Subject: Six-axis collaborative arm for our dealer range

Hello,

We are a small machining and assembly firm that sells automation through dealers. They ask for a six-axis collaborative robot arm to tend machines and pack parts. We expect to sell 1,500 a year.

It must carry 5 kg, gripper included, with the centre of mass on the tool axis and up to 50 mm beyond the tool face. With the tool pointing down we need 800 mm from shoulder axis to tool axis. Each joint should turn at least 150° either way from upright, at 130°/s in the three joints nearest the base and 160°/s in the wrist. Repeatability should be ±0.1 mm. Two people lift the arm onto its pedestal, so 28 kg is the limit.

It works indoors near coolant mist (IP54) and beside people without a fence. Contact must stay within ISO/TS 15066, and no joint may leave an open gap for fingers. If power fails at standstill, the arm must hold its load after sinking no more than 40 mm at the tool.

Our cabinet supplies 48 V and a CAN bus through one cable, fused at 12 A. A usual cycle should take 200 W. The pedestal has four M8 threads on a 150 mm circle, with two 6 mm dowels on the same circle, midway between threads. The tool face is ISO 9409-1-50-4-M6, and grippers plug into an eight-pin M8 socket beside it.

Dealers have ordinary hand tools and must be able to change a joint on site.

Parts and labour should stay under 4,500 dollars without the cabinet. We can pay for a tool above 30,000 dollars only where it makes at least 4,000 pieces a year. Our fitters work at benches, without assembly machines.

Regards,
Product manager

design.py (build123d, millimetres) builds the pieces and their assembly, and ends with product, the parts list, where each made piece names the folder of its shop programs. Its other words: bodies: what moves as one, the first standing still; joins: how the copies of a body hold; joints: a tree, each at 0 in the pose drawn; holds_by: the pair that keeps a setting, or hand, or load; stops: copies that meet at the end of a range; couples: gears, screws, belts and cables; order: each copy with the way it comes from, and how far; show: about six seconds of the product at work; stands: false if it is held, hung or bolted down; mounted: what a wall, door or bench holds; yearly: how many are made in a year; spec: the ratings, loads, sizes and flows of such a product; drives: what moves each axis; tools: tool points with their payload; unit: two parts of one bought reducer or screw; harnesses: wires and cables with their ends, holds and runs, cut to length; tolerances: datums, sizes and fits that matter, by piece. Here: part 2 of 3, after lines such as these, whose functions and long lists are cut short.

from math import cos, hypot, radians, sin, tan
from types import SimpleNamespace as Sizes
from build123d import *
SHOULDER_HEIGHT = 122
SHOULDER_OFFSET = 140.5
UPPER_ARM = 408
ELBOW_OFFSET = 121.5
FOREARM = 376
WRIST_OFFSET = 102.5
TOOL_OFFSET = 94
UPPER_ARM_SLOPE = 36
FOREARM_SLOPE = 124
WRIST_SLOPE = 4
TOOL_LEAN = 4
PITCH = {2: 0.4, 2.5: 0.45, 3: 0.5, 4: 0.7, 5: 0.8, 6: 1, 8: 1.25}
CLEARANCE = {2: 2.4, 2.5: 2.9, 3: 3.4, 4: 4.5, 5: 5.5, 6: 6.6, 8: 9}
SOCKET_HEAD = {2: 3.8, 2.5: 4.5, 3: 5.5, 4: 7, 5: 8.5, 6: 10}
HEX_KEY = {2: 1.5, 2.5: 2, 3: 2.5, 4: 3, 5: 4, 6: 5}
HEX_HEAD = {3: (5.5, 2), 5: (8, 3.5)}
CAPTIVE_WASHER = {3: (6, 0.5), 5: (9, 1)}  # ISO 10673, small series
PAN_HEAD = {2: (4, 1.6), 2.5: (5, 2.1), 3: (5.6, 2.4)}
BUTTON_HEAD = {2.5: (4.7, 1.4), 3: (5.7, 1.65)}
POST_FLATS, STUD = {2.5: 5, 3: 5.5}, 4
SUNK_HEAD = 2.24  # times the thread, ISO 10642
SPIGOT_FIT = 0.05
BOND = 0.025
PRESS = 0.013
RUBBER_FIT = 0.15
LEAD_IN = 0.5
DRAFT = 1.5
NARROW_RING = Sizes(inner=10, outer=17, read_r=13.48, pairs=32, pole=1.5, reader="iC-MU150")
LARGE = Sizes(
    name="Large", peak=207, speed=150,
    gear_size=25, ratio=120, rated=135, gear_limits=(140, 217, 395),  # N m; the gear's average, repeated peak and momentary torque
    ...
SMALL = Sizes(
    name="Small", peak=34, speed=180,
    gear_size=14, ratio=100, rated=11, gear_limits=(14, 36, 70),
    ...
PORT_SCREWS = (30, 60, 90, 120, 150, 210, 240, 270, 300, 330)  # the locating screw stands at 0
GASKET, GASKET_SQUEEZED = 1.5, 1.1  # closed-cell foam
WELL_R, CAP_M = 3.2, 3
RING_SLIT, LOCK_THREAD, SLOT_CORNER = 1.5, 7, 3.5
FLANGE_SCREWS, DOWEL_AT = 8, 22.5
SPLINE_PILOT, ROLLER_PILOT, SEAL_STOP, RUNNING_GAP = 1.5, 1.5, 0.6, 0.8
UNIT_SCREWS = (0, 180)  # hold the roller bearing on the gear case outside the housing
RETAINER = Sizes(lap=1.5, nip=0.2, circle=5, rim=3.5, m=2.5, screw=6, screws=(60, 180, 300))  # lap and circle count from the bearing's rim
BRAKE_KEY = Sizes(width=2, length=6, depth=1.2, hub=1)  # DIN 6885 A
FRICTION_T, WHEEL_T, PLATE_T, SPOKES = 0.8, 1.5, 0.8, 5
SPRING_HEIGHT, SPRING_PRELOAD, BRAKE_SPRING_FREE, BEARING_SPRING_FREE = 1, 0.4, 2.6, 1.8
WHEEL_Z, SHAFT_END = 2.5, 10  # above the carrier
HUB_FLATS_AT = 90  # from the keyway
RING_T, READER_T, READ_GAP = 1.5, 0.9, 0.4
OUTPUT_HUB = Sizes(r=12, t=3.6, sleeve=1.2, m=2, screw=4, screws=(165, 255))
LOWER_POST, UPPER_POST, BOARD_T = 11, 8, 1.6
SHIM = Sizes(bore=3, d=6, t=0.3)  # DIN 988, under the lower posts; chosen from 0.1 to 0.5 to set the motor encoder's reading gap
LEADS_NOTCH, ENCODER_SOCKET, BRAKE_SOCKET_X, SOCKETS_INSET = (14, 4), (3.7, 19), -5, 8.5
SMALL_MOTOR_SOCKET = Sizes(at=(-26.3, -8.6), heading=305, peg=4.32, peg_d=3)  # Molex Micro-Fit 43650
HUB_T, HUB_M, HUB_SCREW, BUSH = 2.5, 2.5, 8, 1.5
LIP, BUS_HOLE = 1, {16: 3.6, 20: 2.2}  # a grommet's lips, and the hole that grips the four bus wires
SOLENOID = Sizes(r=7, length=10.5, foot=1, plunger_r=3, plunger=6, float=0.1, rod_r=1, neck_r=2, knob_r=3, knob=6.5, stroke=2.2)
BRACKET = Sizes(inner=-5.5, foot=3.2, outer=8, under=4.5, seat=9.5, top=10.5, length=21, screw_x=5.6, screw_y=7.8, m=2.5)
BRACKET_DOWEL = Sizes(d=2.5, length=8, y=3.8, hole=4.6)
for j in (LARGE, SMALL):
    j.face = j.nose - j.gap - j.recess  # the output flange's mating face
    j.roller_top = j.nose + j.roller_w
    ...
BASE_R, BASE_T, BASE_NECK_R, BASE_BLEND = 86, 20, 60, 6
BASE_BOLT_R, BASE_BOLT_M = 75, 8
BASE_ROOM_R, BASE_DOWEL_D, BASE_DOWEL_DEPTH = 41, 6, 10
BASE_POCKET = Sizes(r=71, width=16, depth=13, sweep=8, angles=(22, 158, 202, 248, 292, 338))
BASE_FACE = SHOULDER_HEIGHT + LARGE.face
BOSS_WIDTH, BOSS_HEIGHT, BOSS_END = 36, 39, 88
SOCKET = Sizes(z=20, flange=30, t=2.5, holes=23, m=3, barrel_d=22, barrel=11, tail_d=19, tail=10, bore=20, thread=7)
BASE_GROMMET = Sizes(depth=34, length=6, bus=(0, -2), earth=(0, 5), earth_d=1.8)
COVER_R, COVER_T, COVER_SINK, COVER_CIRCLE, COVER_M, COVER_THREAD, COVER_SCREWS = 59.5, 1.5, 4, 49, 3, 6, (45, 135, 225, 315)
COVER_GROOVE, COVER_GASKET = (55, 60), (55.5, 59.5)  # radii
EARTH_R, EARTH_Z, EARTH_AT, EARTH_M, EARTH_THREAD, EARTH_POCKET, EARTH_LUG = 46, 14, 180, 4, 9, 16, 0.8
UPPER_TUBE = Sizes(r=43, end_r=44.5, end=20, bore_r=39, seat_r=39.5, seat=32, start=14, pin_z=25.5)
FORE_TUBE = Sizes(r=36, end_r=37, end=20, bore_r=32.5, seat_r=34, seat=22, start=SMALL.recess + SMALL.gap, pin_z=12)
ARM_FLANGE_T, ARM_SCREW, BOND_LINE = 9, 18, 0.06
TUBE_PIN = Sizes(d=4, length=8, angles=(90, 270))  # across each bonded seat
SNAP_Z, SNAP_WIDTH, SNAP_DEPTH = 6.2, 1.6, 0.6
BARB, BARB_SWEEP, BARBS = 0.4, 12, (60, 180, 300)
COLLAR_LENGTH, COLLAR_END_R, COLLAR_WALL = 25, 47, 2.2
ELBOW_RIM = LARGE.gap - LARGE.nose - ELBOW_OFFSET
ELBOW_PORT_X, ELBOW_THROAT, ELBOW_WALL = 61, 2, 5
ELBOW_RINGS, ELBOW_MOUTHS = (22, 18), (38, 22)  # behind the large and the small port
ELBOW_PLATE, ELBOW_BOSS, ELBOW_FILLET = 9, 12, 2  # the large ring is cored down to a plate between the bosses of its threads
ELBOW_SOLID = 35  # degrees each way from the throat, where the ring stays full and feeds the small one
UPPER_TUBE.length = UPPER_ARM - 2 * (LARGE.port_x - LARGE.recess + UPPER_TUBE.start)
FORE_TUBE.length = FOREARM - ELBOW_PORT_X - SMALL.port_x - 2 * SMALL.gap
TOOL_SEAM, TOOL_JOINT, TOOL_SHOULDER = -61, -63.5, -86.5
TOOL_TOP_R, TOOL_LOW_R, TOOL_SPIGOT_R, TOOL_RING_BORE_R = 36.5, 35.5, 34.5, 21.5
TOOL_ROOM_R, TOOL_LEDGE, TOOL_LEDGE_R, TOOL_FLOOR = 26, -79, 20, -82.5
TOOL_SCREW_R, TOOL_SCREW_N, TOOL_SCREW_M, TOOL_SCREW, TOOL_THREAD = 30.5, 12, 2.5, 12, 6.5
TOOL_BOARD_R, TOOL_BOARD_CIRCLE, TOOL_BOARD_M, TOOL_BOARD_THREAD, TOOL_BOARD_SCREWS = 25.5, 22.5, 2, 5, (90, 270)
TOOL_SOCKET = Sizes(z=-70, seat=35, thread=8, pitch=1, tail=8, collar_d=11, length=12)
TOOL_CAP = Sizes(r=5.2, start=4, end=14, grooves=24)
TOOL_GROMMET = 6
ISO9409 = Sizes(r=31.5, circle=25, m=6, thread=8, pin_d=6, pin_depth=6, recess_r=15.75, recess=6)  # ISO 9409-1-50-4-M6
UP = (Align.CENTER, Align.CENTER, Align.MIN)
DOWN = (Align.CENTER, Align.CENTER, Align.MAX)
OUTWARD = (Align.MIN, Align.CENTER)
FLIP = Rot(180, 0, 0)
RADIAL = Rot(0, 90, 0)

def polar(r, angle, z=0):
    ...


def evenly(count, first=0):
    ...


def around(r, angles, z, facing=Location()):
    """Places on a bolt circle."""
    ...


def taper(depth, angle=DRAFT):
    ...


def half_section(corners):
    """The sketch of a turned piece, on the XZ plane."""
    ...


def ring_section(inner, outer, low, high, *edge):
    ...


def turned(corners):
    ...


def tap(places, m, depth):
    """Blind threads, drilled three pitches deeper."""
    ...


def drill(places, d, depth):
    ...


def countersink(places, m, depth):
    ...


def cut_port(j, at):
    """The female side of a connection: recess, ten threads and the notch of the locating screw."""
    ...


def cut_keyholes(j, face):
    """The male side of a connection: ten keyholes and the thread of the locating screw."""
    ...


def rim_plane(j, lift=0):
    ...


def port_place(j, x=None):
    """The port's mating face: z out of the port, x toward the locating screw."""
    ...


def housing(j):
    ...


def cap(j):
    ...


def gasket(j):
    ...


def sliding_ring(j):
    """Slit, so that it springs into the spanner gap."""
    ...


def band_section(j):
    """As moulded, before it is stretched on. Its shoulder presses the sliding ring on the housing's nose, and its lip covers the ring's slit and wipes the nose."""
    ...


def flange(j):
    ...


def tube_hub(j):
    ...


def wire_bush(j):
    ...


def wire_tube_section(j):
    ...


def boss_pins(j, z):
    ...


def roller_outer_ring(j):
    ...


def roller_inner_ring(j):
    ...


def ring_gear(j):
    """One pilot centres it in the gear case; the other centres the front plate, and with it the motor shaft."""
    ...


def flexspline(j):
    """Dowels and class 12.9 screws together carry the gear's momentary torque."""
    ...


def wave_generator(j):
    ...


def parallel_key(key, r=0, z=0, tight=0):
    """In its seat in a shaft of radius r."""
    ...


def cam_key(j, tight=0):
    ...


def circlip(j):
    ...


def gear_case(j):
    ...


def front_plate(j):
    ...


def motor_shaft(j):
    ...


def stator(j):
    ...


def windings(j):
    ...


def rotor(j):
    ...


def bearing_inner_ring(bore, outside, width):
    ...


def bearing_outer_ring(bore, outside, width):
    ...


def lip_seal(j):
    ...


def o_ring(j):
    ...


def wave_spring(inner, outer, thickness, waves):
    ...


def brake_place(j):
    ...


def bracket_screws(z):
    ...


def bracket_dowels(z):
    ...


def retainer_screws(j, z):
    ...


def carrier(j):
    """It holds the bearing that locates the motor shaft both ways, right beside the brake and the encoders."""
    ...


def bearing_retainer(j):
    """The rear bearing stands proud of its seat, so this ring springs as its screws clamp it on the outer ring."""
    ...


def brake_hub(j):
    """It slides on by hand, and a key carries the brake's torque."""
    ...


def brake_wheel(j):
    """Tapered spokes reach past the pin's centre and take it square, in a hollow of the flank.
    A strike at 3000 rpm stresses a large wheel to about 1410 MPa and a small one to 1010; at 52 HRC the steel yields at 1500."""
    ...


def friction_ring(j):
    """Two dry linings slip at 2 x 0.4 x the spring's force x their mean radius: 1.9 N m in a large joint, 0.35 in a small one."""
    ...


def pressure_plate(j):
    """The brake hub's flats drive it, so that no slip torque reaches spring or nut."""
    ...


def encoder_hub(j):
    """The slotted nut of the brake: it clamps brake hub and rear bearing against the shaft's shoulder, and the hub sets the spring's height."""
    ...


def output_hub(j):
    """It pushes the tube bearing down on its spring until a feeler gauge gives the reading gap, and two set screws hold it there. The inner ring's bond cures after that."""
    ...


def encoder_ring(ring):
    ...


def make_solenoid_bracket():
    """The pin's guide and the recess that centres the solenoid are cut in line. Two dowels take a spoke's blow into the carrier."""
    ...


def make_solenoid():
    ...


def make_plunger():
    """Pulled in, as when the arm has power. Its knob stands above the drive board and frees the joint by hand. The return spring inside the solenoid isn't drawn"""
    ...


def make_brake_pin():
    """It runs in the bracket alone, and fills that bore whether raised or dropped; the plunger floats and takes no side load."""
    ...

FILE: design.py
def encoder_board(j):
    with BuildPart() as piece:
        with BuildSketch() as outline:
            Circle(j.encoder_r)
            with Locations(*around(j.post_circle / 2, j.posts, 0)):
                SlotCenterToCenter(j.post_circle, j.post_m + 5)
            with Locations((ENCODER_SOCKET[0], ENCODER_SOCKET[1] - 2)):
                RectangleRounded(12, 15, 1)
            with Locations(polar(j.pin_r, j.brake_at)):
                Circle(SOLENOID.r + 0.7, mode=Mode.SUBTRACT)
            fillet([v for v in outline.vertices() if abs(hypot(v.X, v.Y) - j.encoder_r) < 0.01 and abs(v.Y) > 0.01], 0.6)
            Circle(j.tube_d / 2 + OUTPUT_HUB.sleeve + 0.5, mode=Mode.SUBTRACT)
        extrude(amount=BOARD_T)
        drill(around(j.post_circle, j.posts, BOARD_T), j.post_m + 0.2, BOARD_T)
    return piece.part


def drive_board(j):
    with BuildPart() as piece:
        with BuildSketch():
            Circle(j.board_r)
            with Locations(*around(j.standoff_circle - 3.8, j.standoffs, 0)):
                RectangleRounded(20, 7.6, 3, align=OUTWARD, mode=Mode.SUBTRACT)
            with Locations((j.wire_notch[0], 0)):
                RectangleRounded(20, j.wire_notch[1], SLOT_CORNER, align=OUTWARD, mode=Mode.SUBTRACT)
            with Locations((0, j.board_r)):
                RectangleRounded(LEADS_NOTCH[0], 2 * LEADS_NOTCH[1], 1.5, mode=Mode.SUBTRACT)
            with Locations(polar(j.pin_r, j.brake_at)):
                Circle(SOLENOID.knob_r + 0.4, mode=Mode.SUBTRACT)
            Circle(j.board_hole_r, mode=Mode.SUBTRACT)
        extrude(amount=BOARD_T)
        drill(around(j.post_circle, j.posts, BOARD_T), j.post_m + 0.2, BOARD_T)
    return piece.part


# ---- Grommets grip the bus wires on both sides of each joint; the knife slit from each hole to the rim isn't drawn

def wire_holes(holes):
    """holes: places (x, y) with their diameters."""
    with BuildSketch() as sketch:
        for at, d in holes:
            with Locations(at):
                Circle(d / 2)
    return sketch.sketch


def board_grommet_form(j):
    """The grommet without its holes, and the sketch of these."""
    neck, low, high = j.board_hole_r + RUBBER_FIT, j.board_z, j.board_z + BOARD_T
    rim = j.board_hole_r + LIP
    body = turned([(0, low - LIP), (rim, low - LIP, 0.6), (rim, low), (neck, low), (neck, high), (rim, high), (rim, high + LIP), (0, high + LIP)])
    return body, wire_holes(((x, 0), BUS_HOLE[gauge]) for gauge, x in j.board_ways.items())


def port_grommet_form(j):
    start, width = j.wire_notch
    with BuildPart() as body:
        for low, height, inner, grow in ((j.deck - LIP, LIP, start + 2, LIP / 2), (j.deck, j.carrier_top - j.deck, start, RUBBER_FIT), (j.carrier_top, LIP, start - LIP, LIP)):
            with BuildSketch(Plane.XY.offset(low)):
                with Locations((inner, 0)):
                    RectangleRounded(j.carrier_r, width + 2 * grow, SLOT_CORNER, align=OUTWARD)
                Circle(j.barrel_r - j.wall - 0.7, mode=Mode.INTERSECT)
            extrude(amount=height)
    return body.part, wire_holes(((j.wire_x, y), BUS_HOLE[gauge]) for gauge, y in j.port_ways.items())


def base_grommet_form():
    """Its rim is a barb that holds it in the socket's bore."""
    g, root, crest = BASE_GROMMET, SOCKET.bore / 2 - 0.2, SOCKET.bore / 2 + 0.6
    body = turned([(0, 0), (root, 0), (root + 0.3, g.length / 2), (crest, g.length - 1), (crest, g.length), (0, g.length)])
    return body, wire_holes([(g.bus, BUS_HOLE[16]), (g.earth, g.earth_d)])


def tool_grommet_form():
    """It plugs the last wire tube, so that the twist of that joint stays off the tool board's plugs."""
    mouth, head = SMALL.tube_d / 2 - SMALL.tube_wall, TOOL_GROMMET - BUSH
    body = turned([(0, 0), (mouth + RUBBER_FIT, 0, LEAD_IN), (mouth + RUBBER_FIT, head), (mouth + BUSH + RUBBER_FIT, head), (mouth + BUSH + RUBBER_FIT, TOOL_GROMMET), (0, TOOL_GROMMET)])
    return body, wire_holes([((0, 0), BUS_HOLE[20])])


def grommet(body, holes):
    with BuildPart() as piece:
        add(body)
        extrude(holes, body.bounding_box().max.Z, mode=Mode.SUBTRACT)
    return piece.part


def make_base_grommet():
    return grommet(*base_grommet_form())


def make_tool_grommet():
    return grommet(*tool_grommet_form())


# ---- Base

BASE_PORT = Pos(0, 0, BASE_FACE) * Rot(0, 0, 90)
SOCKET_PLACE = Plane((0, BOSS_END, SOCKET.z), x_dir=(1, 0, 0), z_dir=(0, 1, 0)).location
SOCKET_SCREWS = GridLocations(SOCKET.holes, SOCKET.holes, 2, 2).locations


def base_pockets(stock=0):
    with BuildPart() as pockets:
        with BuildSketch(Plane.XY.offset(BASE_POCKET.depth)):
            for a in BASE_POCKET.angles:
                SlotArc(Edge.make_three_point_arc(*(polar(BASE_POCKET.r, a + k * BASE_POCKET.sweep / 2) for k in (-1, 0, 1))), BASE_POCKET.width)
        extrude(amount=-BASE_POCKET.depth - stock, taper=-2 * DRAFT)
        fillet(pockets.edges().group_by(Axis.Z)[-1], 2)
    return pockets.part


def base_casting(stock=0):
    """Parted at the underside. The neck blends into flange and socket boss, and the room is open at both ends."""
    top, neck = BASE_FACE + LARGE.recess + stock, BASE_NECK_R
    with BuildPart() as casting:
        revolve(half_section([(0, -stock), (BASE_R + taper(stock, 1), -stock), (BASE_R - taper(BASE_T, 1), BASE_T, 1), (neck + taper(top - stock - BASE_T, 1), BASE_T), (neck - taper(stock, 1), top), (0, top)]), Axis.Z)
        with BuildPart() as boss:
            with BuildSketch(Plane.XY.offset(-stock)):
                Rectangle(BOSS_WIDTH + 2 * taper(stock, 1), BOSS_END + 2, align=(Align.CENTER, Align.MIN))
            extrude(amount=BOSS_HEIGHT + stock, taper=1)
            fillet(boss.edges().filter_by(Axis.Y).group_by(Axis.Z)[-1], 3)
        fillet([e for e in casting.edges() if hypot((e @ 0.5).X, (e @ 0.5).Y) < neck + 1 and e.bounding_box().max.Z < top - 1], BASE_BLEND)
        with Locations((0, 0, -stock)):
            Cone(BASE_ROOM_R - taper(stock), BASE_ROOM_R + taper(top), top + stock, align=UP, mode=Mode.SUBTRACT)
        add(base_pockets(stock), mode=Mode.SUBTRACT)
    return casting.part


def make_base():
    with BuildPart() as piece:
        add(base_casting())
        split(bisect_by=Plane(SOCKET_PLACE), keep=Keep.BOTTOM)
        cut_port(LARGE, BASE_PORT)
        drill(around(BASE_BOLT_R, evenly(4, 45), BASE_T), CLEARANCE[BASE_BOLT_M], BASE_T)
        drill(around(BASE_BOLT_R, evenly(2), 0, FLIP), BASE_DOWEL_D, BASE_DOWEL_DEPTH)
        drill([FLIP], 2 * COVER_GROOVE[1], COVER_SINK)
        revolve(half_section(ring_section(*COVER_GROOVE, 0, COVER_SINK + GASKET_SQUEEZED)), Axis.Z, mode=Mode.SUBTRACT)
        tap(around(COVER_CIRCLE, COVER_SCREWS, COVER_SINK, FLIP), COVER_M, COVER_THREAD)
        drill(around(EARTH_R, [EARTH_AT], 0, FLIP), EARTH_POCKET, EARTH_Z)
        tap(around(EARTH_R, [EARTH_AT], EARTH_Z, FLIP), EARTH_M, EARTH_THREAD)
        drill([SOCKET_PLACE], SOCKET.bore, BOSS_END - BASE_ROOM_R + 5)
        tap([SOCKET_PLACE * p for p in SOCKET_SCREWS], SOCKET.m, SOCKET.thread)
    return piece.part


def make_base_cover():
    with BuildPart() as piece:
        Cylinder(COVER_R, COVER_T, align=UP)
        drill(around(COVER_CIRCLE, COVER_SCREWS, COVER_T), CLEARANCE[COVER_M], COVER_T)
    return piece.part


def make_base_gasket():
    return turned(ring_section(*COVER_GASKET, 0, GASKET))


def make_base_socket():
    s = SOCKET
    with BuildPart() as piece:
        with BuildSketch():
            RectangleRounded(s.flange, s.flange, 3)
        extrude(amount=s.t)
        Cylinder(s.barrel_d / 2, s.barrel, align=UP)
        Cylinder(s.tail_d / 2, s.tail, align=DOWN)
        drill([Pos(0, 0, s.barrel)], s.barrel_d - 4, 8)
        with Locations(*around(5, evenly(5, 90), s.barrel - 8)):
            Cylinder(1, 7, align=UP)
        drill([Pos(0, 0, s.t) * p for p in SOCKET_SCREWS], s.m + 0.2, s.t)
    return piece.part


def make_socket_cap():
    with BuildPart() as piece:
        with BuildSketch(Plane.XY.offset(5)):
            RegularPolygon(SOCKET.barrel_d / 2 + 2.5, 8, major_radius=False)
        extrude(amount=SOCKET.barrel - 3)
        chamfer(piece.edges().group_by(Axis.Z)[-1], 0.8)
        drill([Pos(0, 0, SOCKET.barrel)], SOCKET.barrel_d, SOCKET.barrel)
    return piece.part


# ---- Upper arm, elbow and forearm

def tube_section(t):
    end = [(t.end_r, 0, 0.3), (t.end_r, t.end), (t.r, t.end + 3)]
    return [(t.bore_r, t.seat), (t.seat_r, t.seat), (t.seat_r, 0, LEAD_IN), *end, *((r, t.length - z, *edge) for r, z, *edge in end[::-1]),
            (t.seat_r, t.length, LEAD_IN), (t.seat_r, t.length - t.seat), (t.bore_r, t.length - t.seat)]


def tube_pins(t, *levels):
    """The pins clock both flanges of a tube while the glue sets, and lock them should it let go."""
    return [at for z in levels for at in around(t.end_r if t.pin_z < t.end else t.r, TUBE_PIN.angles, z, RADIAL)]


def arm_tube(t):
    with BuildPart() as piece:
        revolve(half_section(tube_section(t)), Axis.Z)
        drill(tube_pins(t, t.pin_z, t.length - t.pin_z), TUBE_PIN.d, t.r)
    return piece.part


def arm_flange_section(grooved=True):
    t, r = UPPER_TUBE, LARGE.spigot_r - SPIGOT_FIT
    groove = [(r, SNAP_Z), (r - SNAP_DEPTH, SNAP_Z), (r - SNAP_DEPTH, SNAP_Z + SNAP_WIDTH), (r, SNAP_Z + SNAP_WIDTH)]
    return [(t.bore_r - 4, 0, 1), (r, 0, LEAD_IN), *(groove if grooved else []), (r, ARM_FLANGE_T, 1), (t.r, ARM_FLANGE_T), (t.r, t.start), (t.seat_r - BOND_LINE, t.start),
            (t.seat_r - BOND_LINE, t.start + t.seat - 1, 1), (t.bore_r - 4, t.start + t.seat - 1, 1)]


def make_upper_arm_flange():
    with BuildPart() as piece:
        revolve(half_section(arm_flange_section()), Axis.Z)
        drill(around(LARGE.port_circle, PORT_SCREWS, ARM_FLANGE_T), CLEARANCE[LARGE.port_m], ARM_FLANGE_T)
        tap([Pos(LARGE.spigot_r, 0, LARGE.lock_z) * RADIAL], LARGE.lock_m, LOCK_THREAD)
        drill(tube_pins(UPPER_TUBE, UPPER_TUBE.start + UPPER_TUBE.pin_z), TUBE_PIN.d, UPPER_TUBE.end_r)
    return piece.part


def collar_form(wall=0):
    low, top = LARGE.recess, LARGE.recess + COLLAR_LENGTH
    knee, end = (LARGE.port_r - 0.3 - wall, low + 3), (COLLAR_END_R - wall, top)
    with BuildPart() as form:
        with BuildSketch(Plane.XZ):
            with BuildLine():
                Polyline(end, (0, top), (0, low), (LARGE.port_r - wall, low), knee)
                Spline(knee, end, tangents=((-0.35, 1), (-0.45, 1)))
            make_face()
        revolve(axis=Axis.Z)
    return form.part


def collar_room():
    """The wall bends between three barbs, which are ramped both ways: about 45 N push the collar on or pull it off."""
    rim, tip, crest = LARGE.port_r - COLLAR_WALL, LARGE.spigot_r - SPIGOT_FIT - BARB, SNAP_Z + SNAP_WIDTH - BARB - 0.1
    barb = [(LARGE.port_r, LARGE.recess + 0.1), (rim, LARGE.recess + 0.1), (tip, crest - 0.3), (tip, crest), (tip + SNAP_DEPTH, crest + SNAP_DEPTH), (tip + SNAP_DEPTH - 0.1, crest + 5), (LARGE.port_r, crest + 5)]
    with BuildPart() as room:
        add(collar_form(COLLAR_WALL))
        revolve([Rot(0, 0, a - BARB_SWEEP / 2) * half_section(barb) for a in BARBS], Axis.Z, BARB_SWEEP, mode=Mode.SUBTRACT)
    return room.part


def make_collar():
    with BuildPart() as piece:
        add(collar_form())
        add(collar_room(), mode=Mode.SUBTRACT)
    return piece.part


def forearm_flange_section(grooved=True):
    t, j, sleeve = FORE_TUBE, SMALL, FORE_TUBE.seat_r - BOND_LINE
    neck = [(j.hub_r, j.flange_t), (j.hub_r, t.start), (sleeve, t.start)] if grooved else [(sleeve, j.flange_t)]
    return [(j.hub_r - 7, 0, 1), (j.spigot_r - SPIGOT_FIT, 0, LEAD_IN), (j.spigot_r - SPIGOT_FIT, j.flange_t), *neck, (sleeve, t.start + t.seat, 0.3), (sleeve - 3, t.start + t.seat, LEAD_IN),
            (sleeve - 3, t.start + 7, 2), (j.hub_r - 7, t.start + 7, 1)]


def make_forearm_flange():
    with BuildPart() as piece:
        revolve(half_section(forearm_flange_section()), Axis.Z)
        cut_keyholes(SMALL, 0)
        drill(tube_pins(FORE_TUBE, FORE_TUBE.start + FORE_TUBE.pin_z), TUBE_PIN.d, FORE_TUBE.end_r)
    return piece.part


ELBOW_LARGE_PORT = Pos(0, 0, ELBOW_RIM + LARGE.recess) * Rot(0, 180, 0)
ELBOW_SMALL_PORT = port_place(SMALL, ELBOW_PORT_X)


def elbow_form(inset=0):
    """A quarter bend that narrows from the large port to the small one: circles between its back and its throat."""
    large, small, circles = LARGE.port_r, SMALL.port_r, []
    for angle in range(0, 91, 15):
        c, s = cos(radians(angle)), sin(radians(angle))
        back = Vector(ELBOW_PORT_X - (ELBOW_PORT_X + large) * c, 0, ELBOW_RIM + (small - ELBOW_RIM) * s)
        throat = Vector(ELBOW_PORT_X - (ELBOW_PORT_X - large) * c - 4 * ELBOW_THROAT * s * s * c, 0, ELBOW_RIM - (small + ELBOW_RIM) * s)
        across = throat - back
        circles.append(Face(Wire.make_circle(across.length / 2 - inset, Plane((back + throat) / 2, x_dir=across, z_dir=across.cross(Vector(0, 1, 0))))))
    with BuildPart() as form:
        loft(circles)
    return form.part


def elbow_ring():
    """Behind the large port: a plate, solid at the throat, with a boss for each thread that runs out to the wall the way the core box opens."""
    with BuildPart() as ring:
        with Locations((0, 0, ELBOW_RIM)):
            Cylinder(2 * LARGE.port_r, LARGE.recess + ELBOW_PLATE, align=UP)
        with BuildSketch(Plane.XY.offset(ELBOW_RIM)):
            Polygon((0, 0), polar(LARGE.port_r, -ELBOW_SOLID)[:2], polar(LARGE.port_r, ELBOW_SOLID)[:2], align=None)
            for x, y, _ in (polar(LARGE.port_circle, a) for a in PORT_SCREWS):
                SlotCenterPoint((x, 1.5 * y), (x, y), ELBOW_BOSS)
        extrude(amount=ELBOW_RINGS[0])
        plate = ring.faces().filter_by(Plane.XY).sort_by(Axis.Z)[1]
        fillet(plate.inner_wires().edges(), ELBOW_FILLET)
    return ring.part


def elbow_room(prints=1):
    """The sand core, which leaves a ring for the threads behind each port."""
    with BuildPart() as room:
        add(elbow_form(ELBOW_WALL))
        add(elbow_ring(), mode=Mode.SUBTRACT)
        split(bisect_by=Plane.YZ.offset(ELBOW_PORT_X - ELBOW_RINGS[1]), keep=Keep.BOTTOM)
        with Locations((0, 0, ELBOW_RIM - prints)):
            Cylinder(ELBOW_MOUTHS[0], ELBOW_RINGS[0] + prints + 3, align=UP)
        with Locations((ELBOW_PORT_X / 2, 0, 0)):
            Cylinder(ELBOW_MOUTHS[1], ELBOW_PORT_X / 2 + prints, align=UP, rotation=(0, 90, 0))
    return room.part


def make_elbow():
    with BuildPart() as piece:
        add(elbow_form())
        add(elbow_room(), mode=Mode.SUBTRACT)
        cut_port(LARGE, ELBOW_LARGE_PORT)
        cut_port(SMALL, ELBOW_SMALL_PORT)
    return piece.part


# ---- Tool end

TOOL_SCREWS = evenly(TOOL_SCREW_N, 180 / TOOL_SCREW_N)
TOOL_SOCKET_PLACE = Pos(TOOL_SOCKET.seat, 0, TOOL_SOCKET.z) * RADIAL


def tool_ring_section():
    j, rim = SMALL, SMALL.face + SMALL.recess
    return [(TOOL_RING_BORE_R, TOOL_JOINT, LEAD_IN), (TOOL_SPIGOT_R - SPIGOT_FIT, TOOL_JOINT, LEAD_IN), (TOOL_SPIGOT_R - SPIGOT_FIT, TOOL_SEAM + 0.2), (j.port_r, TOOL_SEAM + 0.2, 0.4), (j.port_r, rim),
            (j.spigot_r, rim, LEAD_IN), (j.spigot_r, j.face), (TOOL_RING_BORE_R, j.face, LEAD_IN)]


def make_tool_ring():
    with BuildPart() as piece:
        revolve(half_section(tool_ring_section()), Axis.Z)
        cut_port(SMALL, Pos(0, 0, SMALL.face))
        countersink(around(TOOL_SCREW_R, TOOL_SCREWS, SMALL.face), TOOL_SCREW_M, SMALL.face - TOOL_JOINT)
    return piece.part


def tool_body_section():
    f, face = ISO9409, -TOOL_OFFSET
    return [(0, face + f.recess), (f.recess_r, face + f.recess), (f.recess_r, face, LEAD_IN), (f.r, face, 1), (f.r, TOOL_SHOULDER), (TOOL_LOW_R, TOOL_SHOULDER, 2), (TOOL_TOP_R, TOOL_SEAM, 0.3),
            (TOOL_SPIGOT_R, TOOL_SEAM, 0.3), (TOOL_SPIGOT_R, TOOL_JOINT), (TOOL_ROOM_R, TOOL_JOINT, LEAD_IN), (TOOL_ROOM_R, TOOL_LEDGE), (TOOL_LEDGE_R, TOOL_LEDGE), (TOOL_LEDGE_R, TOOL_FLOOR), (0, TOOL_FLOOR)]


def make_tool_body():
    f = ISO9409
    with BuildPart() as piece:
        revolve(half_section(tool_body_section()), Axis.Z)
        tap(around(f.circle, evenly(4, 45), -TOOL_OFFSET, FLIP), f.m, f.thread)
        drill(around(f.circle, [0], -TOOL_OFFSET, FLIP), f.pin_d, f.pin_depth)
        tap(around(TOOL_SCREW_R, TOOL_SCREWS, TOOL_JOINT), TOOL_SCREW_M, TOOL_THREAD)
        tap(around(TOOL_BOARD_CIRCLE, TOOL_BOARD_SCREWS, TOOL_LEDGE), TOOL_BOARD_M, TOOL_BOARD_THREAD)
        drill([TOOL_SOCKET_PLACE], TOOL_SOCKET.thread, TOOL_SOCKET.seat - TOOL_LEDGE_R)
        drill([TOOL_SOCKET_PLACE * Pos(0, 0, 3)], TOOL_SOCKET.collar_d + 1, 3)
    return piece.part


def make_tool_board():
    with BuildPart() as piece:
        Cylinder(TOOL_BOARD_R, BOARD_T, align=UP)
        drill(around(TOOL_BOARD_CIRCLE, TOOL_BOARD_SCREWS, BOARD_T), TOOL_BOARD_M + 0.2, BOARD_T)
    return piece.part


def make_tool_socket():
    """M8, eight pins, IEC 61076-2-104."""
    s, r = TOOL_SOCKET, TOOL_SOCKET.thread / 2
    with BuildPart() as piece:
        revolve(half_section([(0, -s.tail), (r, -s.tail, 0.4), (r, 0), (s.collar_d / 2, 0), (s.collar_d / 2, 3.5, 0.5), (r, 3.5), (r, s.length, 0.4), (2.9, s.length), (2.9, 5), (0, 5)]), Axis.Z)
        with Locations((0, 0, 5), *around(1.8, evenly(7), 5)):
            Cylinder(0.3, 5, align=UP)
    return piece.part


def make_tool_socket_cap():
    c, s = TOOL_CAP, TOOL_SOCKET
    with BuildPart() as piece:
        revolve(half_section([(0, s.length), (s.thread / 2, s.length), (s.thread / 2, c.start), (c.r, c.start, 0.3), (c.r, c.end, 0.8), (0, c.end)]), Axis.Z)
        with BuildSketch(Plane.XY.offset(c.start)):
            with PolarLocations(c.r, c.grooves):
                RegularPolygon(0.35, 4)
        extrude(amount=c.end - c.start, mode=Mode.SUBTRACT)
    return piece.part


# ---- Screws and posts

def screw(head, m, length, key):
    """head: its outline from the shank to the axis."""
    top = head[-1][1]
    with BuildPart() as piece:
        revolve(half_section([(0, -length), (m / 2, -length, 0.12 * m), *head]), Axis.Z)
        with BuildSketch(Plane.XY.offset(top)):
            RegularPolygon(key / 2, 6, major_radius=False)
        extrude(amount=-0.45 * m, mode=Mode.SUBTRACT)
    return piece.part


def port_screw(j):
    """A hexagon screw with a captive washer, which bridges the keyhole's slot."""
    (flats, height), (d, t), r = HEX_HEAD[j.port_m], CAPTIVE_WASHER[j.port_m], j.port_m / 2
    with BuildPart() as piece:
        with BuildSketch(Plane.XY.offset(t)):
            RegularPolygon(flats / 2, 6, major_radius=False, rotation=30)
        extrude(amount=height)
        revolve(half_section([(0, t - j.port_screw), (r, t - j.port_screw, 0.24 * r), (r, 0), (d / 2, 0), (d / 2, t), (0, t)]), Axis.Z)
    return piece.part


def make_screw(standard, m, length):
    r = m / 2
    if standard == "ISO4762":
        return screw([(r, 0), (SOCKET_HEAD[m] / 2, 0), (SOCKET_HEAD[m] / 2, m, 0.1 * m), (0, m)], m, length, HEX_KEY[m])
    if standard == "ISO10642":
        return screw([(r, r - SUNK_HEAD * r), (SUNK_HEAD * r, 0), (0, 0)], m, length, HEX_KEY[m] - 0.5)
    if standard == "ISO4026":
        return screw([(r, 0), (0, 0)], m, length, r)
    d, height = (PAN_HEAD if standard == "ISO7045" else BUTTON_HEAD)[m]
    return screw([(r, 0), (d / 2, 0), (d / 2, 0.3 * height), (0.42 * d, 0.7 * height), (0.27 * d, height), (0, height)], m, length, HEX_KEY[m] - 0.5)

def make_standoff(m, length):
    with BuildPart() as piece:
        with BuildSketch():
            RegularPolygon(POST_FLATS[m] / 2, 6, major_radius=False, rotation=30)
        extrude(amount=length)
        Cylinder(m / 2, STUD, align=DOWN)
        drill([Pos(0, 0, length)], m, post_thread(length))
    return piece.part


def make_post_shim():
    return turned(ring_section(SHIM.bore / 2 + SPIGOT_FIT, SHIM.d / 2, 0, SHIM.t))


def post_thread(length):
    return min(length - 1.5, 6)


def dowel(d, length):
    return turned([(0, 0), (d / 2, 0, 0.3), (d / 2, length, 0.3), (0, length)])


# ---- The made pieces that come in two sizes

def make_large_housing():
    return housing(LARGE)


def make_small_housing():
    return housing(SMALL)


def make_large_cap():
    return cap(LARGE)


def make_small_cap():
    return cap(SMALL)


def make_large_gasket():
    return gasket(LARGE)


def make_small_gasket():
    return gasket(SMALL)


def make_large_sliding_ring():
    return sliding_ring(LARGE)


def make_small_sliding_ring():
    return sliding_ring(SMALL)


def make_large_band():
    return turned(band_section(LARGE))


def make_small_band():
    return turned(band_section(SMALL))


def make_large_flange():
    return flange(LARGE)


def make_small_flange():
    return flange(SMALL)


def make_large_tube_hub():
    return tube_hub(LARGE)


def make_small_tube_hub():
    return tube_hub(SMALL)


def make_large_wire_tube():
    return turned(wire_tube_section(LARGE))


def make_small_wire_tube():
    return turned(wire_tube_section(SMALL))


def make_large_gear_case():
    return gear_case(LARGE)


def make_small_gear_case():
    return gear_case(SMALL)


def make_large_front_plate():
    return front_plate(LARGE)


def make_small_front_plate():
    return front_plate(SMALL)


def make_large_motor_shaft():
    return motor_shaft(LARGE)


def make_small_motor_shaft():
    return motor_shaft(SMALL)


def make_large_carrier():
    return carrier(LARGE)


def make_small_carrier():
    return carrier(SMALL)


def make_large_bearing_retainer():
    return bearing_retainer(LARGE)


def make_small_bearing_retainer():
    return bearing_retainer(SMALL)


def make_large_brake_hub():
    return brake_hub(LARGE)


def make_small_brake_hub():
    return brake_hub(SMALL)


def make_large_brake_wheel():
    return brake_wheel(LARGE)


def make_small_brake_wheel():
    return brake_wheel(SMALL)


def make_large_pressure_plate():
    return pressure_plate(LARGE)


def make_small_pressure_plate():
    return pressure_plate(SMALL)


def make_large_encoder_hub():
    return encoder_hub(LARGE)


def make_small_encoder_hub():
    return encoder_hub(SMALL)


def make_large_output_hub():
    return output_hub(LARGE)


def make_small_output_hub():
    return output_hub(SMALL)


def make_large_encoder_board():
    return encoder_board(LARGE)


def make_small_encoder_board():
    return encoder_board(SMALL)


def make_large_drive_board():
    return drive_board(LARGE)


def make_small_drive_board():
    s = SMALL_MOTOR_SOCKET
    with BuildPart() as piece:
        add(drive_board(SMALL))
        drill([Pos(s.at) * Pos(polar(s.peg, s.heading, BOARD_T))], s.peg_d, BOARD_T)
    return piece.part


def make_large_board_grommet():
    return grommet(*board_grommet_form(LARGE))


def make_small_board_grommet():
    return grommet(*board_grommet_form(SMALL))


def make_large_port_grommet():
    return grommet(*port_grommet_form(LARGE))


def make_small_port_grommet():
    return grommet(*port_grommet_form(SMALL))


def make_upper_arm_tube():
    return arm_tube(UPPER_TUBE)


def make_forearm_tube():
    return arm_tube(FORE_TUBE)


# ---- Where everything stands

def slope(angle):
    return Vector(cos(radians(angle)), 0, sin(radians(angle)))


def frame(origin, z, x):
    return Plane(origin, x_dir=x, z_dir=z).location


def spot(at, x=0, y=0, z=0):
    return [round(v, 4) for v in (at * Pos(x, y, z)).position]


def way(at, x=0, y=0, z=0):
    return [round(v, 7) for v in ((at * Pos(x, y, z)).position - at.position).normalized()]


BACK, PLUMB = Vector(0, 1, 0), Vector(0, 0, 1)
SHOULDER = PLUMB * SHOULDER_HEIGHT - BACK * SHOULDER_OFFSET
ELBOW = SHOULDER + slope(UPPER_ARM_SLOPE) * UPPER_ARM
WRIST_1 = ELBOW + BACK * ELBOW_OFFSET + slope(FOREARM_SLOPE) * FOREARM
WRIST_2 = WRIST_1 - BACK * WRIST_OFFSET
WRIST_3 = WRIST_2 - slope(WRIST_SLOPE) * WRIST_OFFSET
TOOL_AXIS = slope(WRIST_SLOPE + 90) * cos(radians(TOOL_LEAN)) + BACK * sin(radians(TOOL_LEAN))
LINKS = ["base", "shoulder", "upper arm", "forearm", "wrist 1", "wrist 2", "tool end"]

# case: the link of the housing; out: the link of the flange; lock: the way its locating screw faces; angle: from the upright zero
MODULES = [
    Sizes(name="J1", j=LARGE, at=frame(PLUMB * SHOULDER_HEIGHT, PLUMB, -BACK), case="shoulder", out="base", lock=BACK, angle=0),
    Sizes(name="J2", j=LARGE, at=frame(SHOULDER, -BACK, slope(UPPER_ARM_SLOPE)), case="upper arm", out="shoulder", lock=PLUMB, angle=UPPER_ARM_SLOPE - 90),
    Sizes(name="J3", j=LARGE, at=frame(ELBOW, -BACK, -slope(UPPER_ARM_SLOPE)), case="upper arm", out="forearm", lock=-slope(FOREARM_SLOPE), angle=FOREARM_SLOPE - UPPER_ARM_SLOPE),
    Sizes(name="J4", j=SMALL, at=frame(WRIST_1, BACK, -slope(FOREARM_SLOPE)), case="forearm", out="wrist 1", lock=slope(WRIST_SLOPE), angle=FOREARM_SLOPE - WRIST_SLOPE - 180),
    Sizes(name="J5", j=SMALL, at=frame(WRIST_2, slope(WRIST_SLOPE), BACK), case="wrist 1", out="wrist 2", lock=TOOL_AXIS, angle=90 - TOOL_LEAN),
    Sizes(name="J6", j=SMALL, at=frame(WRIST_3, TOOL_AXIS, slope(WRIST_SLOPE)), case="wrist 2", out="tool end", lock=-slope(WRIST_SLOPE), angle=0),
]
J1, J2, J3, J4, J5, J6 = MODULES
for m in MODULES:
    m.output, m.port = frame(m.at.position, way(m.at, z=1), m.lock), m.at * port_place(m.j)
    m.rotor, m.wheel, m.pin = (f"{m.name} {body}" for body in ("rotor", "brake wheel", "brake pin"))
ELBOW_PLACE = frame(ELBOW + BACK * ELBOW_OFFSET, BACK, slope(FOREARM_SLOPE))

COPIES = {}  # piece: its copies, each with unit, body and place


def place(piece, unit, body, at, spots=(Location(),)):
    for local in spots:
        found = COPIES.setdefault(piece, [])
        found.append(Sizes(name=f"{piece}-{len(found) + 1}", unit=unit, body=body, at=at * local))


def copies(piece, shape):
    return [copy.at * shape for copy in COPIES[piece]]


def place_module(m):
    j, top = m.j, m.j.carrier_top
    high = lambda *levels: [Pos(0, 0, z) for z in levels]
    here, tube_bearing = high(0), high(j.shaft_end - j.tube_bearing[1])
    on_case = {
        "housing": here, "cap": here, "cap gasket": [rim_plane(j).location], "roller bearing outer ring": here, "gear case": here, "circular spline": here, "front plate": here,
        "O-ring": high(j.gear_top + j.plate_t / 2), "lip seal": high(j.gear_top + SEAL_STOP), "motor bearing outer ring": high(j.front_z, j.rear_z), "stator": here, "windings": here,
        "preload spring": high(j.preload_z), "carrier": here, "bearing retainer": high(j.rear_top),
        "encoder board": high(j.encoder_z), "drive board": high(j.board_z), "board grommet": here, "port grommet": here,
        "lower post": around(j.post_circle, j.posts, top + SHIM.t), "upper post": around(j.post_circle, j.posts, j.encoder_z + BOARD_T),
        "board screw": around(j.post_circle, j.posts, j.board_z + BOARD_T), "standoff": around(j.standoff_circle, j.standoffs, top),
        "cap screw": around(j.standoff_circle, j.standoffs, top + j.standoff + j.cap_wall), "carrier screw": around(j.carrier_circle, j.carrier_screws, top),
        "case screw": around(j.case_circle, j.ribs, j.nose + j.gear_m + 0.5, FLIP), "unit screw": around(j.case_circle, UNIT_SCREWS, j.nose + j.gear_m + 0.5, FLIP),
        "gear screw": around(j.gear_circle, evenly(j.gear_n), j.gear_top + j.plate_t)}
    on_output = {
        "output flange": here, "roller bearing inner ring": here, "flexspline": here, "tube hub": here, "wire bush": [] if m is J6 else high(j.face), "wire tube": here, "sliding ring": here, "sealing band": here,
        "tube bearing inner ring": tube_bearing, "dowel": around(j.flange_circle, [DOWEL_AT], j.nose - j.dowel[1] / 2), "flexspline dowel": boss_pins(j, j.roller_top + j.boss_t - 0.2 - j.boss_pin[1]),
        "flange screw": around(j.flange_circle, evenly(FLANGE_SCREWS), j.face + j.flange_m + 0.5, FLIP), "hub screw": around(j.tube_circle, evenly(4, 45), j.face, FLIP),
        "flexspline screw": around(j.boss_circle, evenly(j.boss_n), j.roller_top + j.boss_t), "port screw": around(j.port_circle, PORT_SCREWS, j.face + j.flange_t),
        "locating screw": [Pos(j.spigot_r, 0, j.face + j.lock_z) * RADIAL]}
    on_tube = {"output hub": here, "output encoder ring": [Pos(0, 0, j.output_ring_z + RING_T) * FLIP], "set screw": around(j.tube_d / 2 - BOND + OUTPUT_HUB.screw, OUTPUT_HUB.screws, j.set_z, RADIAL)}
    on_rotor = {
        "motor shaft": here, "rotor": here, "wave generator": here, "cam key": here, "circlip": high(j.cam_start - j.clip.t), "motor bearing inner ring": high(j.front_z, j.rear_z),
        "brake hub": here, "friction ring": high(top + WHEEL_Z - FRICTION_T, top + WHEEL_Z + WHEEL_T), "pressure plate": around(0, [HUB_FLATS_AT], j.plate_z),
        "brake spring": high(j.spring_top - SPRING_HEIGHT), "encoder hub": here, "motor encoder ring": high(j.shaft_end - RING_T), "tube bearing outer ring": tube_bearing, "tube spring": high(j.tube_pocket[1])}
    for body, at, pieces in ((m.case, m.at, on_case), (m.out, m.output, on_output), (m.out, m.at, on_tube), (m.rotor, m.at, on_rotor)):
        for piece, spots in pieces.items():
            place(f"{j.name} {piece}", m.name, body, at, spots)
    brake = m.at * brake_place(j)
    place(f"{j.name} brake wheel", m.name, m.wheel, m.at, around(0, [j.brake_at + 180 / SPOKES], top + WHEEL_Z))
    place("Brake key", m.name, m.rotor, m.at * Pos(j.shaft_r, 0, j.brake_key_z))
    place("Retainer screw", m.name, m.case, m.at, retainer_screws(j, j.rear_top + j.retainer_t))
    place("Post shim", m.name, m.case, m.at, around(j.post_circle, j.posts, top))
    place("Solenoid bracket", m.name, m.case, brake)
    place("Bracket dowel", m.name, m.case, brake, bracket_dowels(-BRACKET_DOWEL.length / 2))
    place("Bracket screw", m.name, m.case, brake, bracket_screws(BRACKET.top + SOLENOID.foot))
    place("Brake solenoid", m.name, m.case, brake)
    place("Solenoid plunger", m.name, m.pin, brake)
    place("Brake pin", m.name, m.pin, brake)


for m in MODULES:
    place_module(m)

place("Base", "base", "base", Location())
place("Base cover", "base", "base", Pos(0, 0, COVER_SINK - COVER_T))
place("Base gasket", "base", "base", Pos(0, 0, COVER_SINK + GASKET_SQUEEZED - GASKET))
place("Cover screw", "base", "base", Location(), around(COVER_CIRCLE, COVER_SCREWS, COVER_SINK - COVER_T, FLIP))
place("Earth screw", "base", "base", Location(), around(EARTH_R, [EARTH_AT], EARTH_Z - EARTH_LUG, FLIP))
place("Base socket", "base", "base", SOCKET_PLACE)
place("Base grommet", "base", "base", SOCKET_PLACE * Pos(0, 0, -BASE_GROMMET.depth))
place("Socket cap", "base", "base", SOCKET_PLACE)
place("Socket screw", "base", "base", SOCKET_PLACE * Pos(0, 0, SOCKET.t), SOCKET_SCREWS)

ARM_ENDS = {"shoulder end": J2.port, "elbow end": J3.port}
for end, port in ARM_ENDS.items():
    place("Upper arm flange", end, "upper arm", port)
    place("Collar", end, "upper arm", port)
    place("Tube pin", end, "upper arm", port, [at * FLIP for at in tube_pins(UPPER_TUBE, UPPER_TUBE.start + UPPER_TUBE.pin_z)])
    place("Upper arm screw", end, "upper arm", port, around(LARGE.port_circle, PORT_SCREWS, ARM_FLANGE_T))
    place("Large locating screw", end, "upper arm", port * Pos(LARGE.spigot_r, 0, LARGE.lock_z) * RADIAL)
place("Upper arm tube", "upper arm", "upper arm", J2.port * Pos(0, 0, UPPER_TUBE.start))

FOREARM_ENDS = {"lower end": ELBOW_PLACE * ELBOW_SMALL_PORT, "wrist end": J4.port}
place("Elbow", "forearm", "forearm", ELBOW_PLACE)
for end, port in FOREARM_ENDS.items():
    place("Forearm flange", end, "forearm", port)
    place("Tube pin", end, "forearm", port, [at * FLIP for at in tube_pins(FORE_TUBE, FORE_TUBE.start + FORE_TUBE.pin_z)])
    place("Small port screw", end, "forearm", port, around(SMALL.port_circle, PORT_SCREWS, SMALL.flange_t))
    place("Small locating screw", end, "forearm", port * Pos(SMALL.spigot_r, 0, SMALL.lock_z) * RADIAL)
    place("Small sliding ring", end, "forearm", port * Pos(0, 0, -SMALL.face))
    place("Forearm band", end, "forearm", port * Pos(0, 0, -SMALL.face))
place("Forearm tube", "forearm", "forearm", FOREARM_ENDS["lower end"] * Pos(0, 0, FORE_TUBE.start))

place("Tool grommet", "J6", "tool end", J6.output * Pos(0, 0, SMALL.face + TOOL_GROMMET) * FLIP)
place("Tool ring", "tool", "tool end", J6.output)
place("Tool body", "tool", "tool end", J6.output)
place("Tool ring screw", "tool", "tool end", J6.output, around(TOOL_SCREW_R, TOOL_SCREWS, SMALL.face))
place("Tool board", "tool", "tool end", J6.output * Pos(0, 0, TOOL_LEDGE))
place("Tool board screw", "tool", "tool end", J6.output, around(TOOL_BOARD_CIRCLE, TOOL_BOARD_SCREWS, TOOL_LEDGE + BOARD_T))
place("Tool socket", "tool", "tool end", J6.output * TOOL_SOCKET_PLACE)
place("Tool socket cap", "tool", "tool end", J6.output * TOOL_SOCKET_PLACE)

SCREWS = {"Bracket screw": ("ISO4762", BRACKET.m, 16), "Cover screw": ("ISO7380", COVER_M, 6), "Earth screw": ("ISO4762", EARTH_M, 8), "Socket screw": ("ISO7380", SOCKET.m, 8),
          "Upper arm screw": ("ISO4762", LARGE.port_m, ARM_SCREW), "Tool ring screw": ("ISO10642", TOOL_SCREW_M, TOOL_SCREW), "Tool board screw": ("ISO7045", TOOL_BOARD_M, 5),
          "Retainer screw": ("ISO7380", RETAINER.m, RETAINER.screw)}
POSTS = {}
for j in (LARGE, SMALL):
    SCREWS |= {f"{j.name} {use} screw": size for use, size in {
        "locating": ("ISO7380", j.lock_m, 5), "flange": ("ISO4762", j.flange_m, j.flange_screw), "hub": ("ISO10642", HUB_M, HUB_SCREW),
        "flexspline": ("ISO4762", j.boss_m, j.boss_screw), "case": ("ISO4762", j.gear_m, j.case_screw), "gear": ("ISO4762", j.gear_m, j.gear_screw), "set": ("ISO4026", OUTPUT_HUB.m, OUTPUT_HUB.screw),
        "unit": ("ISO4762", j.gear_m, j.unit_screw), "carrier": ("ISO4762", j.gear_m, j.carrier_screw), "board": ("ISO7045", j.post_m, 2 * j.post_m), "cap": ("ISO4762", CAP_M, j.cap_screw)}.items()}
    POSTS |= {f"{j.name} lower post": (j.post_m, LOWER_POST), f"{j.name} upper post": (j.post_m, UPPER_POST), f"{j.name} standoff": (CAP_M, j.standoff)}


def screws(piece):
    return copies(piece, make_screw(*SCREWS[piece]))


def posts(piece):
    return copies(piece, make_standoff(*POSTS[piece]))


if __name__ == "__main__":
    assembly = Compound(children=[
        *copies("Base", make_base()),  # Base
        *copies("Base cover", make_base_cover()),  # Base cover
        *copies("Base socket", make_base_socket()),  # Base socket
        *copies("Base grommet", make_base_grommet()),  # Base grommet
        *copies("Socket cap", make_socket_cap()),  # Socket cap
        *copies("Upper arm tube", make_upper_arm_tube()),  # Upper arm tube
        *copies("Upper arm flange", make_upper_arm_flange()),  # Upper arm flange
        *copies("Collar", make_collar()),  # Collar
        *copies("Elbow", make_elbow()),  # Elbow
        *copies("Forearm tube", make_forearm_tube()),  # Forearm tube
        *copies("Forearm flange", make_forearm_flange()),  # Forearm flange
        *copies("Tool ring", make_tool_ring()),  # Tool ring
        *copies("Tool body", make_tool_body()),  # Tool body
        *copies("Tool board", make_tool_board()),  # Tool board
        *copies("Tool socket", make_tool_socket()),  # Tool socket
        *copies("Tool socket cap", make_tool_socket_cap()),  # Tool socket cap
        *copies("Solenoid bracket", make_solenoid_bracket()),  # Solenoid bracket
        *copies("Bracket dowel", dowel(BRACKET_DOWEL.d, BRACKET_DOWEL.length)),  # Bracket dowel
        *copies("Brake key", parallel_key(BRAKE_KEY)),  # Brake key
        *copies("Post shim", make_post_shim()),  # Post shim
        *copies("Brake pin", make_brake_pin()),  # Brake pin
        *copies("Brake solenoid", make_solenoid()),  # Brake solenoid
        *copies("Solenoid plunger", make_plunger()),  # Solenoid plunger
        *copies("Base gasket", make_base_gasket()),  # Base gasket
        *copies("Tool grommet", make_tool_grommet()),  # Tool grommet
        *copies("Tube pin", dowel(TUBE_PIN.d + 0.04, TUBE_PIN.length)),  # Tube pin
        *copies("Forearm band", make_small_band()),  # Forearm band
        *copies("Large housing", make_large_housing()),  # Large housing
        *copies("Large cap", make_large_cap()),  # Large cap
        *copies("Large cap gasket", make_large_gasket()),  # Large cap gasket
        *copies("Large sliding ring", make_large_sliding_ring()),  # Large sliding ring
        *copies("Large sealing band", make_large_band()),  # Large sealing band
        *copies("Large output flange", make_large_flange()),  # Large output flange
        *copies("Large tube hub", make_large_tube_hub()),  # Large tube hub
        *copies("Large wire tube", make_large_wire_tube()),  # Large wire tube
        *copies("Large gear case", make_large_gear_case()),  # Large gear case
        *copies("Large front plate", make_large_front_plate()),  # Large front plate
        *copies("Large motor shaft", make_large_motor_shaft()),  # Large motor shaft
        *copies("Large carrier", make_large_carrier()),  # Large carrier
        *copies("Large bearing retainer", make_large_bearing_retainer()),  # Large bearing retainer
        *copies("Large brake hub", make_large_brake_hub()),  # Large brake hub
        *copies("Large brake wheel", make_large_brake_wheel()),  # Large brake wheel
        *copies("Large pressure plate", make_large_pressure_plate()),  # Large pressure plate
        *copies("Large output hub", make_large_output_hub()),  # Large output hub
        *copies("Large encoder hub", make_large_encoder_hub()),  # Large encoder hub
        *copies("Large encoder board", make_large_encoder_board()),  # Large encoder board
        *copies("Large drive board", make_large_drive_board()),  # Large drive board
        *copies("Large board grommet", make_large_board_grommet()),  # Large board grommet
        *copies("Large port grommet", make_large_port_grommet()),  # Large port grommet
        *copies("Large roller bearing outer ring", roller_outer_ring(LARGE)),  # Large roller bearing outer ring
        *copies("Large roller bearing inner ring", roller_inner_ring(LARGE)),  # Large roller bearing inner ring
        *copies("Large circular spline", ring_gear(LARGE)),  # Large circular spline
        *copies("Large flexspline", flexspline(LARGE)),  # Large flexspline
        *copies("Large wave generator", wave_generator(LARGE)),  # Large wave generator
        *copies("Large stator", stator(LARGE)),  # Large stator
        *copies("Large windings", windings(LARGE)),  # Large windings
        *copies("Large rotor", rotor(LARGE)),  # Large rotor
        *copies("Large motor bearing outer ring", bearing_outer_ring(*LARGE.motor_bearing)),  # Large motor bearing outer ring
        *copies("Large motor bearing inner ring", bearing_inner_ring(*LARGE.motor_bearing)),  # Large motor bearing inner ring
        *copies("Large tube bearing outer ring", bearing_outer_ring(LARGE.tube_d, *LARGE.tube_bearing)),  # Large tube bearing outer ring
        *copies("Large tube bearing inner ring", bearing_inner_ring(LARGE.tube_d, *LARGE.tube_bearing)),  # Large tube bearing inner ring
        *copies("Large lip seal", lip_seal(LARGE)),  # Large lip seal
        *copies("Large O-ring", o_ring(LARGE)),  # Large O-ring
        *copies("Large preload spring", wave_spring(*LARGE.preload_spring)),  # Large preload spring
        *copies("Large tube spring", wave_spring(*LARGE.tube_spring)),  # Large tube spring
        *copies("Large brake spring", wave_spring(*LARGE.brake_spring)),  # Large brake spring
        *copies("Large motor encoder ring", encoder_ring(LARGE.motor_ring)),  # Large motor encoder ring
        *copies("Large output encoder ring", encoder_ring(NARROW_RING)),  # Large output encoder ring
        *copies("Large wire bush", wire_bush(LARGE)),  # Large wire bush
        *copies("Large dowel", dowel(*LARGE.dowel)),  # Large dowel
        *copies("Large flexspline dowel", dowel(*LARGE.boss_pin)),  # Large flexspline dowel
        *copies("Large cam key", cam_key(LARGE, PRESS)),  # Large cam key
        *copies("Large circlip", circlip(LARGE)),  # Large circlip
        *copies("Large friction ring", friction_ring(LARGE)),  # Large friction ring
        *posts("Large lower post"),  # Large lower post
        *posts("Large upper post"),  # Large upper post
        *posts("Large standoff"),  # Large standoff
        *copies("Large port screw", port_screw(LARGE)),  # Large port screw
        *screws("Large locating screw"),  # Large locating screw
        *screws("Large flange screw"),  # Large flange screw
        *screws("Large hub screw"),  # Large hub screw
        *screws("Large flexspline screw"),  # Large flexspline screw
        *screws("Large case screw"),  # Large case screw
        *screws("Large unit screw"),  # Large unit screw
        *screws("Large gear screw"),  # Large gear screw
        *screws("Large set screw"),  # Large set screw
        *screws("Large carrier screw"),  # Large carrier screw
        *screws("Large board screw"),  # Large board screw
        *screws("Large cap screw"),  # Large cap screw
        *copies("Small housing", make_small_housing()),  # Small housing
        *copies("Small cap", make_small_cap()),  # Small cap
        *copies("Small cap gasket", make_small_gasket()),  # Small cap gasket
        *copies("Small sliding ring", make_small_sliding_ring()),  # Small sliding ring
        *copies("Small sealing band", make_small_band()),  # Small sealing band
        *copies("Small output flange", make_small_flange()),  # Small output flange
        *copies("Small tube hub", make_small_tube_hub()),  # Small tube hub
        *copies("Small wire tube", make_small_wire_tube()),  # Small wire tube
        *copies("Small gear case", make_small_gear_case()),  # Small gear case
        *copies("Small front plate", make_small_front_plate()),  # Small front plate
        *copies("Small motor shaft", make_small_motor_shaft()),  # Small motor shaft
        *copies("Small carrier", make_small_carrier()),  # Small carrier
        *copies("Small bearing retainer", make_small_bearing_retainer()),  # Small bearing retainer
        *copies("Small brake hub", make_small_brake_hub()),  # Small brake hub
        *copies("Small brake wheel", make_small_brake_wheel()),  # Small brake wheel
        *copies("Small pressure plate", make_small_pressure_plate()),  # Small pressure plate
        *copies("Small output hub", make_small_output_hub()),  # Small output hub
        *copies("Small encoder hub", make_small_encoder_hub()),  # Small encoder hub
        *copies("Small encoder board", make_small_encoder_board()),  # Small encoder board
        *copies("Small drive board", make_small_drive_board()),  # Small drive board
        *copies("Small board grommet", make_small_board_grommet()),  # Small board grommet
        *copies("Small port grommet", make_small_port_grommet()),  # Small port grommet
        *copies("Small roller bearing outer ring", roller_outer_ring(SMALL)),  # Small roller bearing outer ring
        *copies("Small roller bearing inner ring", roller_inner_ring(SMALL)),  # Small roller bearing inner ring
        *copies("Small circular spline", ring_gear(SMALL)),  # Small circular spline
        *copies("Small flexspline", flexspline(SMALL)),  # Small flexspline
        *copies("Small wave generator", wave_generator(SMALL)),  # Small wave generator
        *copies("Small stator", stator(SMALL)),  # Small stator
        *copies("Small windings", windings(SMALL)),  # Small windings
        *copies("Small rotor", rotor(SMALL)),  # Small rotor
        *copies("Small motor bearing outer ring", bearing_outer_ring(*SMALL.motor_bearing)),  # Small motor bearing outer ring
        *copies("Small motor bearing inner ring", bearing_inner_ring(*SMALL.motor_bearing)),  # Small motor bearing inner ring
        *copies("Small tube bearing outer ring", bearing_outer_ring(SMALL.tube_d, *SMALL.tube_bearing)),  # Small tube bearing outer ring
        *copies("Small tube bearing inner ring", bearing_inner_ring(SMALL.tube_d, *SMALL.tube_bearing)),  # Small tube bearing inner ring
        *copies("Small lip seal", lip_seal(SMALL)),  # Small lip seal
        *copies("Small O-ring", o_ring(SMALL)),  # Small O-ring
        *copies("Small preload spring", wave_spring(*SMALL.preload_spring)),  # Small preload spring
        *copies("Small tube spring", wave_spring(*SMALL.tube_spring)),  # Small tube spring
        *copies("Small brake spring", wave_spring(*SMALL.brake_spring)),  # Small brake spring
        *copies("Small motor encoder ring", encoder_ring(SMALL.motor_ring)),  # Small motor encoder ring
        *copies("Small output encoder ring", encoder_ring(NARROW_RING)),  # Small output encoder ring
        *copies("Small wire bush", wire_bush(SMALL)),  # Small wire bush
        *copies("Small dowel", dowel(*SMALL.dowel)),  # Small dowel
        *copies("Small flexspline dowel", dowel(*SMALL.boss_pin)),  # Small flexspline dowel
        *copies("Small cam key", cam_key(SMALL, PRESS)),  # Small cam key
        *copies("Small circlip", circlip(SMALL)),  # Small circlip
        *copies("Small friction ring", friction_ring(SMALL)),  # Small friction ring
        *posts("Small lower post"),  # Small lower post
        *posts("Small upper post"),  # Small upper post
        *posts("Small standoff"),  # Small standoff
        *copies("Small port screw", port_screw(SMALL)),  # Small port screw
        *screws("Small locating screw"),  # Small locating screw
        *screws("Small flange screw"),  # Small flange screw
        *screws("Small hub screw"),  # Small hub screw
        *screws("Small flexspline screw"),  # Small flexspline screw
        *screws("Small case screw"),  # Small case screw
        *screws("Small unit screw"),  # Small unit screw
        *screws("Small gear screw"),  # Small gear screw
        *screws("Small set screw"),  # Small set screw
        *screws("Small carrier screw"),  # Small carrier screw
        *screws("Small board screw"),  # Small board screw
        *screws("Small cap screw"),  # Small cap screw
        *screws("Bracket screw"),  # Bracket screw
        *screws("Retainer screw"),  # Retainer screw
        *screws("Cover screw"),  # Cover screw
        *screws("Earth screw"),  # Earth screw
        *screws("Socket screw"),  # Socket screw
        *screws("Upper arm screw"),  # Upper arm screw
        *screws("Tool ring screw"),  # Tool ring screw
        *screws("Tool board screw"),  # Tool board screw
    ])


# ---- Pieces

ORANGE, BLACK, GREY = "#ee9405 paint", "#222222 plastic", "#585858 plastic"


def made(folder, material, finish, **more):
    return {"folder": folder, "material": material, "finish": finish, **more}


def bought(name, material, finish, grams, **more):
    return {"bought": name, "material": material, "finish": finish, "grams": grams, **more}


def threads(places, m, depth, male=False, pitch=None):
    return [{"male": male, "d": m, "pitch": pitch or PITCH[m], "from": spot(at), "to": spot(at, z=-depth)} for at in places]


def key_name(key):
    return f"round-ended parallel key, DIN 6885 form A, {key.width} x {key.width} x {key.length}"
